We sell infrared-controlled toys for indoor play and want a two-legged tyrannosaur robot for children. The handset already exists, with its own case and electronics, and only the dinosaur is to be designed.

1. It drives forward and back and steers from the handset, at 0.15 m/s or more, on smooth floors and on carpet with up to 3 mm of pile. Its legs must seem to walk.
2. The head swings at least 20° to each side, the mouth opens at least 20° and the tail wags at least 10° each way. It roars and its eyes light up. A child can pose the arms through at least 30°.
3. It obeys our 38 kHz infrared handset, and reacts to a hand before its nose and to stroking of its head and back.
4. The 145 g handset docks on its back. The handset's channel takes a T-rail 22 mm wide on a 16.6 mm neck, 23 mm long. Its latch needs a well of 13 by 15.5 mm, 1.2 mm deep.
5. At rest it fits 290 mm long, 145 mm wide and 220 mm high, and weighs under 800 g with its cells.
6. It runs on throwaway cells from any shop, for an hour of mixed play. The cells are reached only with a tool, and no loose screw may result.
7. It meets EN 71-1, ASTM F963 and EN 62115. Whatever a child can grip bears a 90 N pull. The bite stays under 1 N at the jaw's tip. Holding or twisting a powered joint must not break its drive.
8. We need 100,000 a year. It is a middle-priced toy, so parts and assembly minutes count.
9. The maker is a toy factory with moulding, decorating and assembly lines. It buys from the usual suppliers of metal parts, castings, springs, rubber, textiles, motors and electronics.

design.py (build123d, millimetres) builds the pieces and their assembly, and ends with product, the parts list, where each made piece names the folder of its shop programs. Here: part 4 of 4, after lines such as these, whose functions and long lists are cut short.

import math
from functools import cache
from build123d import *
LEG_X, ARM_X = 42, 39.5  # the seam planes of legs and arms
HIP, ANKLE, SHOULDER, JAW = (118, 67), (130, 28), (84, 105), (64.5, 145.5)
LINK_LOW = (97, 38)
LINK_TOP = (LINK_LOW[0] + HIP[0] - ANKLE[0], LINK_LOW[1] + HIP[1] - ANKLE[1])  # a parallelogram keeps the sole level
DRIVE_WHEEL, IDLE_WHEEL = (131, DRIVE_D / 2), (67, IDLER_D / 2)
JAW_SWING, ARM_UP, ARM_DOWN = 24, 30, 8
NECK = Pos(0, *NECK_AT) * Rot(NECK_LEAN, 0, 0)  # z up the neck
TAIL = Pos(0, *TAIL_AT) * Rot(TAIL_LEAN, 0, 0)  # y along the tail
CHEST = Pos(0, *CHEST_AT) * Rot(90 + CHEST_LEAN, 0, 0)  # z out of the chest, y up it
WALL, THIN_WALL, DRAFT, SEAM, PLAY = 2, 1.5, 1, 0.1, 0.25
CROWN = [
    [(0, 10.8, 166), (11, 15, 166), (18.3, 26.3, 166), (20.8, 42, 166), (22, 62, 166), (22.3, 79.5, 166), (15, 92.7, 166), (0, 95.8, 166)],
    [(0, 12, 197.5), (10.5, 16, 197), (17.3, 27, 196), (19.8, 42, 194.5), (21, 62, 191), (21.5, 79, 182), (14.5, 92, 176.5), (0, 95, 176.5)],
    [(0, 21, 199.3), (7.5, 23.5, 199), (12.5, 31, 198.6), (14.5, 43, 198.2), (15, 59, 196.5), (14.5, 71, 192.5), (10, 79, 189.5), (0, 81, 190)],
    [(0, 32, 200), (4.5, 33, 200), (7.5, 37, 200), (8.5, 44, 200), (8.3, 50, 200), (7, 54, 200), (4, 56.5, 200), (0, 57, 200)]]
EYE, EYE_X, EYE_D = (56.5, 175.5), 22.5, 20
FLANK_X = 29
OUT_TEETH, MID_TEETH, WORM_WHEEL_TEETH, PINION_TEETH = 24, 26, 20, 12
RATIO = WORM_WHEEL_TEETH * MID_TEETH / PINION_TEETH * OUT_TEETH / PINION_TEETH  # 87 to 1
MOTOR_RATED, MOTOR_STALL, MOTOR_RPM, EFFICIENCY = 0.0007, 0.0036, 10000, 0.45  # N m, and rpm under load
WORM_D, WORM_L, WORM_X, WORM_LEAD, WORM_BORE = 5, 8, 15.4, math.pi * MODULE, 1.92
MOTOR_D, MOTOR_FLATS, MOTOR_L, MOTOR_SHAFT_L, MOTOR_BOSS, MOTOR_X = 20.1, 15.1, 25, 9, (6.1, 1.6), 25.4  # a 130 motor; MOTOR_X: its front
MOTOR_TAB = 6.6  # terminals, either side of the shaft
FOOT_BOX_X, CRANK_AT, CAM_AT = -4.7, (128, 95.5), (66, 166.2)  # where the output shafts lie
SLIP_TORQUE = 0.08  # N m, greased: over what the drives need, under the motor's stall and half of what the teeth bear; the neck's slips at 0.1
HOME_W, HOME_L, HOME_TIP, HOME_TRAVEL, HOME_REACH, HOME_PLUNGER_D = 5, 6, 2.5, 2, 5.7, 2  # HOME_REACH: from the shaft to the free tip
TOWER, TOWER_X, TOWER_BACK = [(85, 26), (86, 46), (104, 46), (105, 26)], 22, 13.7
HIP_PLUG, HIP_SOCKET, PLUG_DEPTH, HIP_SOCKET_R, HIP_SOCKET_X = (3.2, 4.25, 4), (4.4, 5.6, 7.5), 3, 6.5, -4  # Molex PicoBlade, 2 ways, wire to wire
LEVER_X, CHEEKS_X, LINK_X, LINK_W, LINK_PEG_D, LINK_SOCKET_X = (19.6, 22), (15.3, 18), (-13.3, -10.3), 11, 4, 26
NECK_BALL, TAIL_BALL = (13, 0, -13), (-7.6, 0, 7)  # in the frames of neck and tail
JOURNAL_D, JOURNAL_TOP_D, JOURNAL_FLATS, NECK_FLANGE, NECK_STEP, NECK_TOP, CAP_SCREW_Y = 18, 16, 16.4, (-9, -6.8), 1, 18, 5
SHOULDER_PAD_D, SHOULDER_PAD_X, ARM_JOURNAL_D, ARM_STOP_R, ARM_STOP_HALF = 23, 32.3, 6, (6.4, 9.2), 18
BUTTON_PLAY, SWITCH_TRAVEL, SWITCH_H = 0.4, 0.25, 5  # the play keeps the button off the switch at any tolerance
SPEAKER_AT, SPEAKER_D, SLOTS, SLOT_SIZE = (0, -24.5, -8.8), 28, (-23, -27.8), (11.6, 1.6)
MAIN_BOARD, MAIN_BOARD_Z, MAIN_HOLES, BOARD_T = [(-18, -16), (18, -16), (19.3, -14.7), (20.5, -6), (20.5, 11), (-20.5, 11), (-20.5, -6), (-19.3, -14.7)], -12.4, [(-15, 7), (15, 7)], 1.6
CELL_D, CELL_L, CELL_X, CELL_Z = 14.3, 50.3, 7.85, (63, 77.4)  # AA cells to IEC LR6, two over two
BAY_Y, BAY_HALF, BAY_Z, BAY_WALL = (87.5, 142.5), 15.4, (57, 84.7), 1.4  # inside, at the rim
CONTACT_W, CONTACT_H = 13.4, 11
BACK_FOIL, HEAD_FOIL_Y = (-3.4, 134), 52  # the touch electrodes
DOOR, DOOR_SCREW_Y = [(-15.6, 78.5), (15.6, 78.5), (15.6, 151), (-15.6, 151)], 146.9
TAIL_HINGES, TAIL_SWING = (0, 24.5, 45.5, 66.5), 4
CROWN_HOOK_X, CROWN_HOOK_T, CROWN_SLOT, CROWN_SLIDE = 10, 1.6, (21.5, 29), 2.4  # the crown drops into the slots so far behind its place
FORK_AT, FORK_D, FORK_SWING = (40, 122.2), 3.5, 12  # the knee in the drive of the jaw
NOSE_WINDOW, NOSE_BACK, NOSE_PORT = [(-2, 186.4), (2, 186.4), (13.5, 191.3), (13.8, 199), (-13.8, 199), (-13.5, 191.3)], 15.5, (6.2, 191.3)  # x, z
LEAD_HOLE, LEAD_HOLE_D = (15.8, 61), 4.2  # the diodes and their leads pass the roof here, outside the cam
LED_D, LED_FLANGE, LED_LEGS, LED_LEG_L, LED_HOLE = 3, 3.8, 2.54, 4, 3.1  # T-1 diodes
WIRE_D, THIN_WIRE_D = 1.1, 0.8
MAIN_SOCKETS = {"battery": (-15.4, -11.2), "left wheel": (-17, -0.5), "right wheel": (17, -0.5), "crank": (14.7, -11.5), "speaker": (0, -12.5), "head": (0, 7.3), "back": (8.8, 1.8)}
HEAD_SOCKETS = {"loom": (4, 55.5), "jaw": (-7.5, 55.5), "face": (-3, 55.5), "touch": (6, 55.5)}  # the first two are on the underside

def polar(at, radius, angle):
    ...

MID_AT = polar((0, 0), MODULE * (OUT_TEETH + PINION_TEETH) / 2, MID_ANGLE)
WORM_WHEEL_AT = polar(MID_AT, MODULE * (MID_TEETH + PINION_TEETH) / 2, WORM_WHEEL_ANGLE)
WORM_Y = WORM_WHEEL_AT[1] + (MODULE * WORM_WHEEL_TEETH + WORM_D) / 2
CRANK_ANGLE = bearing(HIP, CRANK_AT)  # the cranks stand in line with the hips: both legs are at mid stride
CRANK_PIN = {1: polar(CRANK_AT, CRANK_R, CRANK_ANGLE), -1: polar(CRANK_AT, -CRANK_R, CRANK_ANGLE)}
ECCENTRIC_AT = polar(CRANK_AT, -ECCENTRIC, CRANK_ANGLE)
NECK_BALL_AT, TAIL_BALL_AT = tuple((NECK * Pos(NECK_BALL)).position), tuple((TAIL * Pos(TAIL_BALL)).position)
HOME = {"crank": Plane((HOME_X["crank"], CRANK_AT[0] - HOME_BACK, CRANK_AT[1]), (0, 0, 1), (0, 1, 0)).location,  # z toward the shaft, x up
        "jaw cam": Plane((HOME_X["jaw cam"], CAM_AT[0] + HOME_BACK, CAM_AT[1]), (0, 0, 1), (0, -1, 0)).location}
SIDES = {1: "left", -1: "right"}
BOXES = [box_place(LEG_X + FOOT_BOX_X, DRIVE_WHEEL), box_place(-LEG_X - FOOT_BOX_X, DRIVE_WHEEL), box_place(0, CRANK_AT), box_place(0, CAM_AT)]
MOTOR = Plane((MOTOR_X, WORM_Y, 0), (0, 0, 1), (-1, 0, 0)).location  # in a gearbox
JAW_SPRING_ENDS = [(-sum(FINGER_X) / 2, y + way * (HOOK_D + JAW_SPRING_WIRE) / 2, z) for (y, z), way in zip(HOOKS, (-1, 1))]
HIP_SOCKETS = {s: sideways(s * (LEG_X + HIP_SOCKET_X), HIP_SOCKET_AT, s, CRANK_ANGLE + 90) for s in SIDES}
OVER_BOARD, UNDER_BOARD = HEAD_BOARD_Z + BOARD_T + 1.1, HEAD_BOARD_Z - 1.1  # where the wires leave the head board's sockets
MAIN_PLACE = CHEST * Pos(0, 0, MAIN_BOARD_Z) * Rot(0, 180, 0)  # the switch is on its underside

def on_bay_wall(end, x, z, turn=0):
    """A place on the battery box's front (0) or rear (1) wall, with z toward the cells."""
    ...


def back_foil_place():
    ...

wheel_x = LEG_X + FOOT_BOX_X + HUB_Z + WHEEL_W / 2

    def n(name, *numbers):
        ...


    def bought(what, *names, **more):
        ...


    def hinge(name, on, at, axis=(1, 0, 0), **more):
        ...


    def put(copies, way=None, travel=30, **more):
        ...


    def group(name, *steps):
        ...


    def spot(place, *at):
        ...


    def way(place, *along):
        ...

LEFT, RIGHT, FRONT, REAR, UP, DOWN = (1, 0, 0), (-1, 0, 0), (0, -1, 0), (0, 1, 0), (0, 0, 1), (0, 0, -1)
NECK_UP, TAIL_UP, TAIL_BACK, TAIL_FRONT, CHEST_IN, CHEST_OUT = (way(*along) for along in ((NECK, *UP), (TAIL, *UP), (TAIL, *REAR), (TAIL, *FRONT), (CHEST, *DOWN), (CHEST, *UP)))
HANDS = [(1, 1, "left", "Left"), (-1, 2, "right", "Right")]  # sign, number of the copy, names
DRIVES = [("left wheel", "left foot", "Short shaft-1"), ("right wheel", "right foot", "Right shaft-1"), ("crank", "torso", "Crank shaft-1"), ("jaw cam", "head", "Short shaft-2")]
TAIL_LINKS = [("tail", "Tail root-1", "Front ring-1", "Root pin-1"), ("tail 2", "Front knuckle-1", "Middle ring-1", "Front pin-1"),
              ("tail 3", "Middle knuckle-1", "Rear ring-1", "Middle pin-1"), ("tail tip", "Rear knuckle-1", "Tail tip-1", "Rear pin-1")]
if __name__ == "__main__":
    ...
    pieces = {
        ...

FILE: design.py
        **bought("infrared LED 3 mm, 940 nm, 1.3 V 50 mA", "Nose diode", material="PC", finish="clear", grams=0.12),
        **bought("infrared phototransistor 3 mm with daylight filter, 940 nm", "Nose sensor", material="PC", finish="black plastic", grams=0.12),
        **bought("small brushed DC motor 130, 6 V, 12500 rpm, with varistor and knurled shaft", "Motor", material="steel", finish="zinc steel", grams=16.6),
        **bought("small brushed DC motor 130, 6 V, 12500 rpm, with varistor and knurled shaft", "Motor shaft", material="steel", finish="steel", grams=0.27),
        **bought("SMD push switch 6 x 6, 5 high, 3.5 N, 12 V 50 mA", "Switch", material="PA6", finish="black plastic", grams=0.25),
        **bought("SMD push switch 6 x 6, 5 high, 3.5 N, 12 V 50 mA", "Switch plunger", material="PA6", finish="black plastic", grams=0.03),
        **bought("detector switch 5 x 5 x 6, closes after 0.4 of 2 mm, 0.3 N, 5 V 1 mA", "Home switch", material="PA6", finish="black plastic", grams=0.2),
        **bought("detector switch 5 x 5 x 6, closes after 0.4 of 2 mm, 0.3 N, 5 V 1 mA", "Home plunger", material="acetal (POM)", finish="white plastic", grams=0.02),
        **bought("wire-to-wire housing Molex PicoBlade 51047, 2 ways, 1 A", "Hip socket", material="PA6", finish="white plastic", grams=0.15),
        **bought("crimp housing Molex PicoBlade 51021, 2 ways, 1 A", "Hip plug", material="PA6", finish="white plastic", grams=0.05),
        **bought("mylar loudspeaker 28 mm, 50 ohm, 0.5 W", "Speaker", material="steel", finish="black plastic", grams=5.5),
        **bought("self-adhesive copper foil 10 x 5, touch electrode", "Touch foil", material="copper", finish="copper", grams=0.04),
        **bought("AA battery contact, spring and button, upright", "Twin contact", material="spring steel", finish="nickel", grams=1.2, flexible=True),
        **bought("AA battery contact, spring and button, across", "Bridge contact", material="spring steel", finish="nickel", grams=1.2, flexible=True),
        **bought("AA battery contact, button with solder tag", "Plus contact", material="spring steel", finish="nickel", grams=0.5),
        **bought("AA battery contact, spring with solder tag", "Minus contact", material="spring steel", finish="nickel", grams=0.7, flexible=True)}

    bodies = {
        "torso": ["Right torso-1"],
        "button": n("Power button"), "plunger": n("Switch plunger"),
        "crank": n("Crank", 1, 2), "neck rod": n("Neck rod"), "tail rod": n("Tail rod"),
        "head": [*n("Neck journal"), *n("Neck collar"), *n("Clutch spring"), *n("Spring cap"), *n("Cap screw", 1, 2), *n("Palate"), *n("Face"), *n("Head screw", 1, 2, 3, 4), *n("Nose window"), *n("Nose diode"), *n("Nose sensor"),
                 *n("Eye LED", 1, 2), *n("Eye lens", 1, 2), *n("Head board"), *n("Board screw", 3, 4), *n("Crown"), *n("Crown screw"), *n("Crown window"), *n("Touch foil", 2), *n("Cheek cap", 1, 2), *n("Cheek lens", 1, 2),
                 *n("Cheek screw", 1, 2), *n("Mount screw", 7, 8), *n("Jaw spring"), *n("Home switch", 2)],
        "jaw cam": n("Jaw cam"), "jaw": ["Jaw-1", "Jaw liner-1"], "jaw fork": n("Jaw fork"),
        **{name: [knuckle, ring] for name, knuckle, ring, _ in TAIL_LINKS}}
    bodies["tail"] += ["Tail lever-1", "Root pin-1"]
    joints = [
        hinge("crank", "torso", (0, *CRANK_AT)),
        hinge("neck rod", "crank", (NECK_BALL[0], *CRANK_PIN[1])),
        hinge("tail rod", "crank", (TAIL_BALL[0], *ECCENTRIC_AT)),
        hinge("head", "torso", NECK.position, NECK_UP),
        hinge("jaw cam", "head", (0, *CAM_AT)),
        hinge("jaw", "head", (0, *JAW), range=[-JAW_SWING, 0]),  # the stroke of the cam; a hand can open it 12 degrees more, until it meets the chest
        hinge("jaw fork", "jaw", (0, *FORK_AT), range=[0, FORK_SWING]),  # what a hand asks of it that shuts the jaw; it has room for 19 degrees
        hinge("tail", "torso", TAIL.position, TAIL_UP),
        *({"name": name, "type": "slide", "on": "torso", "moves": name, "at": list(CHEST.position), "axis": CHEST_IN, "range": [0, travel]}
          for name, travel in (("button", BUTTON_PLAY + SWITCH_TRAVEL), ("plunger", SWITCH_TRAVEL)))]
    loops = [  # each is a ball that turns and slides in a plain eye
        {"between": ["neck rod", "head"], "type": "slot", "along": LEFT, "at": NECK_BALL_AT, "axis": NECK_UP},
        {"between": ["tail rod", "tail"], "type": "slot", "along": LEFT, "at": TAIL_BALL_AT, "axis": TAIL_UP}]
    joins = [
        ["Speaker-1", "Chest panel-1", "glue"], ["Switch-1", "Main board-1", "solder"], ["Touch foil-1", "Right torso-1", "glue"], ["Touch foil-2", "Crown-1", "glue"],
        *([contact, "Battery box-1", "glue"] for contact in (*n("Twin contact", 1, 2), "Bridge contact-1", "Plus contact-1", "Minus contact-1")),
        ["Nose diode-1", "Nose window-1", "glue"], ["Nose sensor-1", "Nose window-1", "glue"], ["Crown window-1", "Crown-1", "glue"], ["Nose window-1", "Face-1", "glue"], ["Jaw liner-1", "Jaw-1", "glue"],
        ["Neck collar-1", "Palate-1", "glue"], ["Home switch-1", "Right torso-1", "glue"], ["Home switch-2", "Palate-1", "glue"], ["Door insert-1", "Battery box-1", "press"],
        ["Jaw cam-1", "Short shaft-2", "press"], ["Tail lever-1", "Root pin-1", "press"], ["Tail root-1", "Root pin-1", "press"],
        *([knuckle, ring, "glue"] for _, knuckle, ring, _ in TAIL_LINKS)]
    couples, stops = [], [{"joint": "plunger", "at": SWITCH_TRAVEL, "between": ["Switch plunger-1", "Switch-1"]}, {"joint": "button", "at": 0, "between": ["Power button-1", "Chest panel-1"]},
                          {"joint": "jaw fork", "at": 0, "between": ["Jaw fork-1", "Jaw-1"]}]
    followers = [{"joint": "jaw", "between": ["Jaw fork-1", "Jaw cam-1"], "toward": -1}, {"joint": "plunger", "between": ["Switch plunger-1", "Power button-1"], "toward": -1}]

    for k, (shaft, on, eccentric) in enumerate((("crank", "torso", "Crank-2"), ("jaw cam", "head", "Jaw cam-1")), 1):
        name = f"{shaft} home"
        bodies[name] = n("Home plunger", k)
        joints.append({"name": name, "type": "slide", "on": on, "moves": name, "at": spot(HOME[shaft], 0, 0, HOME_L), "axis": way(HOME[shaft], *DOWN), "range": [0, HOME_TRAVEL]})
        stops.append({"joint": name, "at": HOME_TRAVEL, "between": [f"Home plunger-{k}", f"Home switch-{k}"]})
        followers.append({"joint": name, "between": [f"Home plunger-{k}", eccentric], "toward": -1})

    for (name, knuckle, _, tail_pin), (before, _, ring, _), y in zip(TAIL_LINKS[1:], TAIL_LINKS, TAIL_HINGES[1:]):
        bodies[before].append(tail_pin)
        joins.append([tail_pin, ring, "press"])
        joints.append(hinge(name, before, spot(TAIL, 0, y, 0), TAIL_UP, range=[-TAIL_SWING, TAIL_SWING], holds_by="hand"))  # free: it swings with the wag
        stops += [{"joint": name, "at": end, "between": [knuckle, ring]} for end in (-TAIL_SWING, TAIL_SWING)]

    for s, k, side, Side in HANDS:
        thigh, foot, link, arm = (f"{side} {part}" for part in ("hip", "foot", "link", "arm"))
        bodies |= {
            thigh: [f"{Side} thigh inner-1", f"{Side} thigh outer-1", *n("Hip lever", k), *n("Thigh screw", *range(4 * k - 3, 4 * k + 1)), *n("Hip screw", 2 * k - 1, 2 * k), *n("Hip lens", k), *n("Small lens", k),
                    *n("Hip socket", k), *n("Hip plug", k)],
            foot: [f"{Side} foot inner-1", f"{Side} foot outer-1", *n("Toe cap", k), *n("Heel spur", k), *n("Heel screw", k), *n("Toe screw", k), *n("Wheel pin", k), *n("Mount screw", 2 * k - 1, 2 * k)],
            link: n("Leg link", k), f"{side} wheel": [*n("Drive wheel", k), *n("Tyre", k)], f"{side} idler": n("Idle wheel", k),
            arm: [*(f"{Side} {part}-1" for part in ("arm inner", "arm outer", "guard", "claw")), *n("Small lens", k + 2), *n("Arm screw", 2 * k - 1, 2 * k), *n("Shoulder washer", k), *n("Shoulder screw", k)]}
        joints += [
            hinge(thigh, "torso", (s * FLANK_X, *HIP)), hinge(foot, thigh, (s * LEG_X, *ANKLE)), hinge(link, "torso", (s * LINK_SOCKET_X, *LINK_TOP)),
            hinge(f"{side} wheel", foot, (s * wheel_x, *DRIVE_WHEEL)), hinge(f"{side} idler", foot, (s * LEG_X, *IDLE_WHEEL)),
            hinge(arm, "torso", (s * SHOULDER_PAD_X, *SHOULDER), range=[-ARM_UP, ARM_DOWN], holds_by=[f"Friction ring-{k}", f"{Side} arm inner-1"])]
        loops += [{"between": [thigh, "crank"], "type": "slot", "along": (0, *polar((0, 0), 1, CRANK_ANGLE)), "at": (s * sum(CHEEKS_X) / 2, *CRANK_PIN[s]), "axis": LEFT},
                  {"between": [link, foot], "at": (s * (LEG_X - TOWER_X + 1), *LINK_LOW), "axis": LEFT}]
        stops += [{"joint": arm, "at": end, "between": [f"{Side} arm inner-1", f"{Side} torso-1"]} for end in (-ARM_UP, ARM_DOWN)]
        joins += [[f"{a}-{k}", b, how] for a, b, how in (
            ("Hip lens", f"{Side} thigh outer-1", "snap"), ("Small lens", f"{Side} thigh outer-1", "glue"), ("Eye lens", "Face-1", "glue"), ("Cheek lens", f"Cheek cap-{k}", "glue"),
            ("Eye LED", "Face-1", "glue"), ("Wheel pin", f"{Side} foot inner-1", "press"), ("Drive wheel", DRIVES[k - 1][2], "press"), ("Hip socket", f"{Side} thigh inner-1", "glue"), ("Hip plug", f"Hip socket-{k}", "press"),
            ("Crank", "Crank shaft-1", "press"), ("Tyre", f"Drive wheel-{k}", "press"))]  # the tyre is stretched over a bead of its rim
        joins += [[f"Small lens-{k + 2}", f"{Side} arm outer-1", "glue"], [f"{Side} guard-1", f"{Side} arm outer-1", "glue"]]

    for k, ((out, on, shaft), box) in enumerate(zip(DRIVES, BOXES), 1):
        middle, slow, rotor = (f"{out} {part}" for part in ("middle gear", "worm wheel", "rotor"))
        bodies[on] += [*n("Gear case", k), *n("Gear cover", k), *n("Motor", k), *n("Gear pin", 2 * k - 1, 2 * k), *n("Gearbox screw", 2 * k - 1, 2 * k)]
        bodies[out] += [shaft, *n("Output gear", k), *n("Clutch hub", k)]
        bodies |= {middle: n("Middle gear", k), slow: n("Worm wheel", k), rotor: [*n("Motor shaft", k), *n("Worm", k)]}
        joints += [hinge(middle, on, spot(box, *MID_AT)), hinge(slow, on, spot(box, *WORM_WHEEL_AT)), hinge(rotor, on, spot(box, WORM_X, WORM_Y), REAR)]
        couples += [{"follows": middle, "drive": out, "ratio": -OUT_TEETH / PINION_TEETH, "between": [f"Middle gear-{k}", f"Output gear-{k}"]},
                    {"follows": slow, "drive": middle, "ratio": -MID_TEETH / PINION_TEETH, "between": [f"Worm wheel-{k}", f"Middle gear-{k}"]},
                    {"follows": rotor, "drive": slow, "ratio": WORM_WHEEL_TEETH, "between": [f"Worm-{k}", f"Worm wheel-{k}"]}]
        joins += [[f"Clutch hub-{k}", shaft, "press"], [f"Worm-{k}", f"Motor shaft-{k}", "press"], *([gear_pin, f"Gear case-{k}", "press"] for gear_pin in n("Gear pin", 2 * k - 1, 2 * k))]

    def gearbox(k, *then):
        """A gearbox is filled from its cover's side; then come the hubs on its shaft."""
        return group(f"gearbox {k}", put(f"Gear case-{k}"), put(n("Gear pin", 2 * k - 1, 2 * k), RIGHT),
                     group(f"output {k}", put(DRIVES[k - 1][2]), put(f"Clutch hub-{k}", LEFT), put(f"Output gear-{k}", RIGHT)), put(f"@output {k}", RIGHT), put(f"Worm wheel-{k}", RIGHT), put(f"Middle gear-{k}", RIGHT),
                     group(f"motor {k}", put([f"Motor-{k}", f"Motor shaft-{k}"]), put(f"Worm-{k}", REAR)), put(f"@motor {k}", RIGHT),
                     put(f"Gear cover-{k}", RIGHT), put(n("Gearbox screw", 2 * k - 1, 2 * k), RIGHT), *then)

    def leg(s, k, side, Side):
        out, inward = (s, 0, 0), (-s, 0, 0)
        return group(f"{side} leg", put(f"{Side} foot inner-1"), put(f"Leg link-{k}", out), put(f"Wheel pin-{k}", out), put(f"Idle wheel-{k}", out),
                     gearbox(k, group(f"{side} wheel", put(f"Drive wheel-{k}"), put(f"Tyre-{k}", out)), put(f"@{side} wheel", out)), put(f"@gearbox {k}", out, 40),
                     put(f"Heel spur-{k}", out), put(f"{Side} foot outer-1", out, 40), put([*n("Mount screw", 2 * k - 1, 2 * k), f"Heel screw-{k}"], inward),
                     put(f"Toe cap-{k}", FRONT, 50), put(f"Toe screw-{k}", DOWN),
                     put(f"{Side} thigh inner-1", inward, 45, turn={"at": (0, *ANKLE), "axis": LEFT, "angle": -45}), put(f"Hip socket-{k}", out), put(f"{Side} thigh outer-1", out, 40),
                     put(n("Thigh screw", *range(4 * k - 3, 4 * k + 1)), inward), put(f"Small lens-{k}", out))

    def flank(s, k, side, Side):
        """A torso shell with its arm and hip lever."""
        out, inward = (s, 0, 0), (-s, 0, 0)
        return [put(f"{Side} torso-1"), put(f"Friction ring-{k}", out),
                group(f"{side} arm", put(f"{Side} arm outer-1"), put(f"{Side} claw-1", inward), put(f"{Side} arm inner-1", inward), put(n("Arm screw", 2 * k - 1, 2 * k), inward),
                      put(f"Small lens-{k + 2}", out), put(f"{Side} guard-1", out)), put(f"@{side} arm", out),
                put(f"Shoulder washer-{k}", inward, 40), put(f"Shoulder screw-{k}", inward, 45), put(f"Hip lever-{k}", inward, 40), put(f"Keeper washer-{k}", inward), put(f"Keeper screw-{k}", inward)]

    tail_steps = [put("Tail root-1"), put("Tail lever-1", TAIL_FRONT), put("Root pin-1", TAIL_UP, 60)]
    for (name, knuckle, _, tail_pin), (_, _, ring, _) in zip(TAIL_LINKS[1:], TAIL_LINKS):  # the tail tapers, so each knuckle enters its ring from the front
        tail_steps += [group(name, put(ring), put(knuckle, TAIL_FRONT, 40), put(tail_pin, way(TAIL, *DOWN), 50)), put(f"@{name}", TAIL_BACK)]
    tail_steps.append(put("Tail tip-1", TAIL_BACK))

    head_steps = [
        put("Neck journal-1"), put("Clutch spring-1", NECK_UP), put("Neck collar-1", NECK_UP), put("Palate-1", NECK_UP, 40), put("Spring cap-1", NECK_UP, 40), put(n("Cap screw", 1, 2), NECK_UP, 40),
        gearbox(4, put("Jaw cam-1", LEFT)), put("@gearbox 4", UP, 50), put(n("Mount screw", 7, 8), RIGHT, 45), put(["Home switch-2", "Home plunger-2"], UP),
        group("jaw", put("Jaw-1"), put("Jaw fork-1", UP, 40), put("Jaw liner-1", UP, 60)), put("@jaw", DOWN, 70),
        put("Cheek cap-1", LEFT), put("Cheek screw-1", LEFT), put("Cheek cap-2", RIGHT), put("Cheek screw-2", RIGHT), put("Jaw spring-1", UP, 40),
        group("face", put("Face-1"), put("Eye LED-1", path=[(-12, 0, 0), (0, 0, -70)]), put("Eye LED-2", path=[(12, 0, 0), (0, 0, -70)]), put("Eye lens-1", LEFT), put("Eye lens-2", RIGHT),
              group("nose", put("Nose window-1"), put(["Nose diode-1", "Nose sensor-1"], REAR)), put("@nose", FRONT), put("Head board-1", UP), put(n("Board screw", 3, 4), UP)),
        put("@face", UP, 70), put(n("Head screw", 1, 2, 3, 4), UP, 45),
        group("crown", put("Crown-1"), put("Crown window-1", DOWN, 40), put("Touch foil-2", DOWN, 40)), put("@crown", path=[(0, CROWN_SLIDE, 0), (0, 0, 40)]), put("Crown screw-1", UP),
        put("Cheek lens-1", LEFT), put("Cheek lens-2", RIGHT)]

    order = [
        *flank(*HANDS[1]), put("Touch foil-1", path=[(0, 0, -3), (30, 0, 0)]), put(["Home switch-1", "Home plunger-1"], LEFT),
        gearbox(3, put("Tail rod-1", RIGHT), put("Crank-2", RIGHT), put("Crank-1", LEFT)), put("@gearbox 3", LEFT, 50), put(n("Mount screw", 5, 6), LEFT),
        group("tail", *tail_steps), put("@tail", LEFT, 40),
        group("battery box", put("Battery box-1"), put([*n("Twin contact", 1, 2), "Bridge contact-1"], DOWN, 40), put(["Plus contact-1", "Minus contact-1"], DOWN), put("Door insert-1", DOWN)),
        put("@battery box", LEFT, 50),
        group("chest", put("Chest panel-1"), put("Power button-1", CHEST_IN), put("Speaker-1", CHEST_IN),
              group("main board", put("Main board-1"), put(["Switch-1", "Switch plunger-1"], CHEST_OUT)), put("@main board", CHEST_IN), put(n("Board screw", 1, 2), CHEST_IN)), put("@chest", LEFT, 60),
        group("head", *head_steps), put("@head", LEFT, 70), put("Neck rod-1", LEFT, 40),
        group("left flank", *flank(*HANDS[0])), put("@left flank", LEFT, 60), put([*n("Torso screw", 1, 2, 3, 4), "Mount screw-9"], RIGHT, 50),
        *(step for s, k, side, Side in HANDS for step in (leg(s, k, side, Side), put(f"@{side} leg", (s, 0, 0), 50), put(n("Hip screw", 2 * k - 1, 2 * k), (s, 0, 0), 45),
                                                           put(f"Hip plug-{k}", (s, 0, 0)), put(f"Hip lens-{k}", (s, 0, 0)))),
        put(n("Cell", 1, 2), DOWN, 45), put(n("Cell", 3, 4), DOWN),
        group("door", put("Battery door-1"), put("Door screw-1", DOWN), put("Door clip-1", RIGHT)),
        put("@door", (0, 0.7, -0.7), turn={"at": (0, DOOR[0][1], BAY_Z[0] - 1), "axis": LEFT, "angle": -15})]

    def wire(d, colour, *runs):
        """A lead through runs of points, each run on one body."""
        points = [(body, Vector(*p)) for body, *run in runs for p in run]
        step = lambda a, b: (points[min(b, len(points) - 1)][1] - points[max(a, 0)][1]).normalized()
        along = lambda k: (step(k - 1, k) if k else Vector()) + (step(k, k + 1) if k < len(points) - 1 else Vector())
        return {"d": d, "finish": f"{colour} plastic", "through": [[body, list(p), list(along(k).normalized())] for k, (body, p) in enumerate(points)]}

    def plug(socket, du=0, dv=0, heights=(1, 8)):
        u, v = MAIN_SOCKETS[socket]
        return [spot(MAIN_PLACE, u + du, v + dv, BOARD_T + h) for h in heights]

    def head_plug(socket, dx, z):
        x, y = HEAD_SOCKETS[socket]
        return [(x + dx, y + dy, z) for dy in (0.5, 5)]

    def terminal(k, pole):
        return spot(BOXES[k - 1] * MOTOR, -pole * MOTOR_TAB, 0, -MOTOR_L - 2.4)

    def home_tag(shaft, pole, over=0):
        return spot(HOME[shaft], HOME_W / 2 + 1.6 + over, 0, HOME_L / 2 + pole * (HOME_L / 2 - 1.5))

    # Supply: four AA cells, 6 V, through the tags of the battery box to J1 (XH, 3 A) of the main board; there a FET that guards against reversed cells, a resettable fuse that holds 1.75 A,
    #   and the power FET, which the chest button turns on and off: it cuts all drives. Behind it VM, 6 V (four motors of 0.25 A, speaker 0.12 A, eyes 20 mA, nose 47 mA), and 3.3 V, 20 mA (controller, voice chip):
    #   1.2 A with everything running. A motor starts with 0.9 A; the controller starts one at a time, so the cells give 2 A at most.
    # A held drive slips its clutch at 0.6 A. Each motor has a resettable fuse of its own, which holds 0.35 A and trips at 0.7 A; the controller stops crank or jaw when its home switch is silent for two turns.
    # Wheel motors: the two bridges of the DRV8847, J2 and J3, through the hollow hips to a plug behind each hip lens. Crank motor: a FET with a flywheel diode, J4. Speaker: the DRV8837, which the voice chip pulses, J5.
    #   Crank's home switch and back electrode: the controller, J7.
    # Head: eleven wires from J6 (two each for VM and ground) up the neck to J1 of the head board, which has its own 3.3 V, 5 mA, for the infrared receiver and the nose sensor, and the FETs of jaw motor,
    #   eyes and nose diode. From there: J2 to eyes and nose (red leads from the odd pins to the anodes and the sensor's collector), J3 to the head electrode, J4 to the jaw motor and its home switch.
    cables = []
    for pole, colour in ((1, "red"), (-1, "black")):
        e, f = 0.6 * pole, 0.5 * pole  # the two leads of a pair lie side by side
        tag = spot(on_bay_wall(1, pole * CELL_X, CELL_Z[0]), 0, 0.2 - CONTACT_H / 2, -3.4)
        cables += [
            wire(WIRE_D, colour, ("torso", tag, (pole * CELL_X + 1.5, 148, 64), (11 + 2 * e, 146.5, 69.5 - e), (17.6, 144.6, 75 - e), (18.1, 136, 77 - e), (18.1, 100, 80 - e), (18.1, 92.2 - e, 85),
                                  (15.8 + 2 * e, 88 - e, 94.5), *plug("battery", -1.25 * pole, 0, (9.8, 1)))),
            wire(WIRE_D, colour, ("torso", *plug("crank", pole), (-15.5 - 2 * e, 82, 98.5 - e), (-14.5 - e, 78.3, 102 - e), *([(-11, 73, 99.3), (-3, 72.2, 98.3), (3, 72.6, 99.8)] if pole > 0 else [(-11.3, 74.7, 102.3)]), terminal(3, pole))),
            wire(THIN_WIRE_D, colour, ("torso", *(spot(MAIN_PLACE, f, MAIN_SOCKETS["speaker"][1] + dv, BOARD_T + h) for dv, h in ((0, 1), (-5, 1.7), (-14, 2.4), (-18, 1.6))), spot(CHEST * Pos(SPEAKER_AT), -1.4 * pole, -8.8, -3.9))),
            wire(THIN_WIRE_D, colour, ("torso", *plug("back", -0.5 - f, 0, (1, 6)), (-9 + f, 74.3, 110.5), (-9.5 + f, 80, 112.6), (-10.3 + f, 104, 112.6), home_tag("crank", pole, 3), home_tag("crank", pole))),
            wire(THIN_WIRE_D, colour, ("head", *head_plug("jaw", f - 1, UNDER_BOARD), (f - 6.3, 67.5, 187), (f - 6.3, 64.5, 182.4), (f - 6.3, 50, 182.8), (f - 4, 28, 183 + f / 2), (4 * pole, 14.5, 182.6), (6 * pole, 10.5, 177.5), terminal(4, pole))),
            wire(THIN_WIRE_D, colour, ("head", *head_plug("jaw", f + 1, UNDER_BOARD), (f - 5.3, 70.5, 187), (f - 5.8, 74.8, 176.5), (-3, 80.3 - f, 172.3), (8, 80.3 - f, 172.6), (12.6, 78.3 - 3 * f, 173.2), home_tag("jaw cam", pole)))]
        for s, k, side, _ in HANDS:
            x, hip, socket = s * LEG_X, f"{side} hip", HIP_SOCKETS[s]
            cables += [
                wire(THIN_WIRE_D, colour, ("torso", *plug(f"{side} wheel", 0, pole), (s * 20, 82, 102 + e), (s * 19.6, 91.5, 92 + e), (s * 19.4, 99, 80 + e), (s * 18.1, 106, 71 + e), (s * 18.5, 114.5, 67.3 + e)),
                     (hip, (s * 22.5, HIP[0], HIP[1] + e), (s * 32, HIP[0], HIP[1] + e), (x + s * 6, HIP[0] + 1, HIP[1] + e), *(spot(socket, u, -s * e, HIP_SOCKET[2] + h) for u, h in ((-3.6, 6), (0, 3), (0, 0.5), (0, -PLUG_DEPTH))))),
                wire(THIN_WIRE_D, colour, (hip, *(spot(socket, u, -s * e, z) for u, z in ((0, HIP_SOCKET[2] - PLUG_DEPTH), (0, 0.5), (0.7, -1.7), (3.5, -2.8))), (x - s * 5, 100.5 - e, 63 + e), (x - s * 3, 95 - e, 52)),
                     (f"{side} foot", (x - s * 3, 90 - e, 38), (x - s * 7, 89 - e, 31.6), (x - s * 14.5, 89.2 - e, 32), (x - s * 18.5, 88.4 - e, 28.8), (x - s * 18.3, 79.5, 22 + e),
                      *([(x - s * 11, 75.5, 23)] if s * pole > 0 else []), terminal(k, pole)))]
            for nose, pin_x in ((0, 3 if s > 0 else -3), (1, s)):  # eye and nose: down through the side of the roof, outside the cam
                lane, (hole_x, hole_y) = nose + f, LEAD_HOLE
                down = [*head_plug("face", pin_x + f, OVER_BOARD), (s * 10.5, 64.3 + 2 * nose - f, 192 - nose), (s * (hole_x - 0.6 + 1.2 * nose), hole_y + 0.5 - f, 187), (s * (hole_x - 0.6 + 1.2 * nose), hole_y - 0.4 - f, 183.5)]
                cables.append(wire(THIN_WIRE_D, colour, ("head", *down, *(
                    [(s * 14.5, 53, 181.6 + f), (s * 7 + f, 40, 185), (s * NOSE_PORT[0] + e, 28, 187.5), (s * NOSE_PORT[0] + pole * LED_LEGS / 2, NOSE_BACK - 1.4 + LED_LEG_L, NOSE_PORT[1])] if nose else
                    [(s * 14.2, EYE[0] + 1.2 - pole * 1.1, 178.6), (s * (EYE_X - WALL - 0.6 - LED_LEG_L), EYE[0] - pole * LED_LEGS / 2, EYE[1])]))))
    for x, colour in zip(range(5, -6, -1), ("red", "orange", "black", "brown", "yellow", "green", "blue", "purple", "grey", "white", "pink")):
        cables.append(wire(THIN_WIRE_D, colour, ("torso", *plug("head", -x, 0, (1, 6)), (x, 78, 113.3)),
                           ("head", spot(NECK, x, 0, NECK_FLANGE[0] + 1), spot(NECK, x, 0, NECK_TOP + WALL), (x, 72, 154), (x, 78, 164), (x + 0.5, 76, 175), (x + 1.7, 71.5, 184.5), *head_plug("loom", x, UNDER_BOARD)[::-1])))
    cables += [wire(THIN_WIRE_D, "yellow", ("torso", *plug("back", 1, 0, (1, 6)), (-10.3, 74, 110.5), (-8.5, 80, 113.6), (-5, 104, 114.5), (-3.4, 122, 114.8), (-3.4, 130.5, 116.2), spot(back_foil_place(), 0, 0, 0.4))),
               wire(THIN_WIRE_D, "yellow", ("head", *head_plug("touch", 0.5, OVER_BOARD), (6, 68, 193.3), (4, 76, 189), (0, 79, 187), (-3.5, 75.5, 189.5), (-2.5, 68, 194), (-1, 60, 196.6),
                                            (0, HEAD_FOIL_Y, CROWN[-1][0][2] - THIN_WALL - 0.5)))]  # its loop lets the crown be lifted 40 mm and unplugged
    for s in SIDES:  # a ribbon, glued to the middle rib, runs over each upper cell and draws both cells out
        loop = [polar((CELL_X, CELL_Z[row]), CELL_D / 2 + 0.07, a) for row, angles in ((1, (180, 135, 90, 45, 0)), (0, (0, -45, -90))) for a in angles]
        cables.append(wire(0.1, "red", ("torso", *((s * x, sum(BAY_Y) / 2, z) for x, z in loop))) | {"finish": "red cloth"})

    product = {
        "name": "Infrared remote-control tyrannosaur robot toy", "yearly": 100000,
        "pieces": pieces, "bodies": bodies, "joins": joins, "joints": joints, "loops": loops, "couples": couples, "stops": stops, "followers": followers, "cables": cables, "order": order,
        "springs": [{"copy": "Jaw spring-1", "from": ["jaw fork", JAW_SPRING_ENDS[0]], "to": ["head", JAW_SPRING_ENDS[1]]}],
        "drives": [{"joint": out, "by": [f"Motor-{k}", f"Motor shaft-{k}"], "rated": round(MOTOR_RATED * RATIO * EFFICIENCY, 3), "peak": min(MOTOR_STALL * RATIO * EFFICIENCY, SLIP_TORQUE),
                    "speed": round(6 * MOTOR_RPM / RATIO)} for k, (out, _, _) in enumerate(DRIVES, 1)],
        "rolls": {"along": FRONT, "wheels": [[f"{side} {wheel}", f"{part}-{k}"] for _, k, side, _ in HANDS for wheel, part in (("wheel", "Tyre"), ("idler", "Idle wheel"))]},
        "show": [{"light": True, "seconds": 0.4}, {"move": {"jaw cam": 540}, "seconds": 1.3, "steady": True},  # the controller always shuts the jaw before the crank turns the head
                 {"move": {"roll": 200, "crank": 720}, "seconds": 2.4, "steady": True}, {"move": {"left arm": -ARM_UP, "right arm": -ARM_UP}, "seconds": 0.8},  # the arms are set by hand
                 {"move": {"jaw cam": 900}, "seconds": 1.1, "steady": True}],
        "spec": {"size": [257, 129, 200], "grams": 680, "volts": 6}}
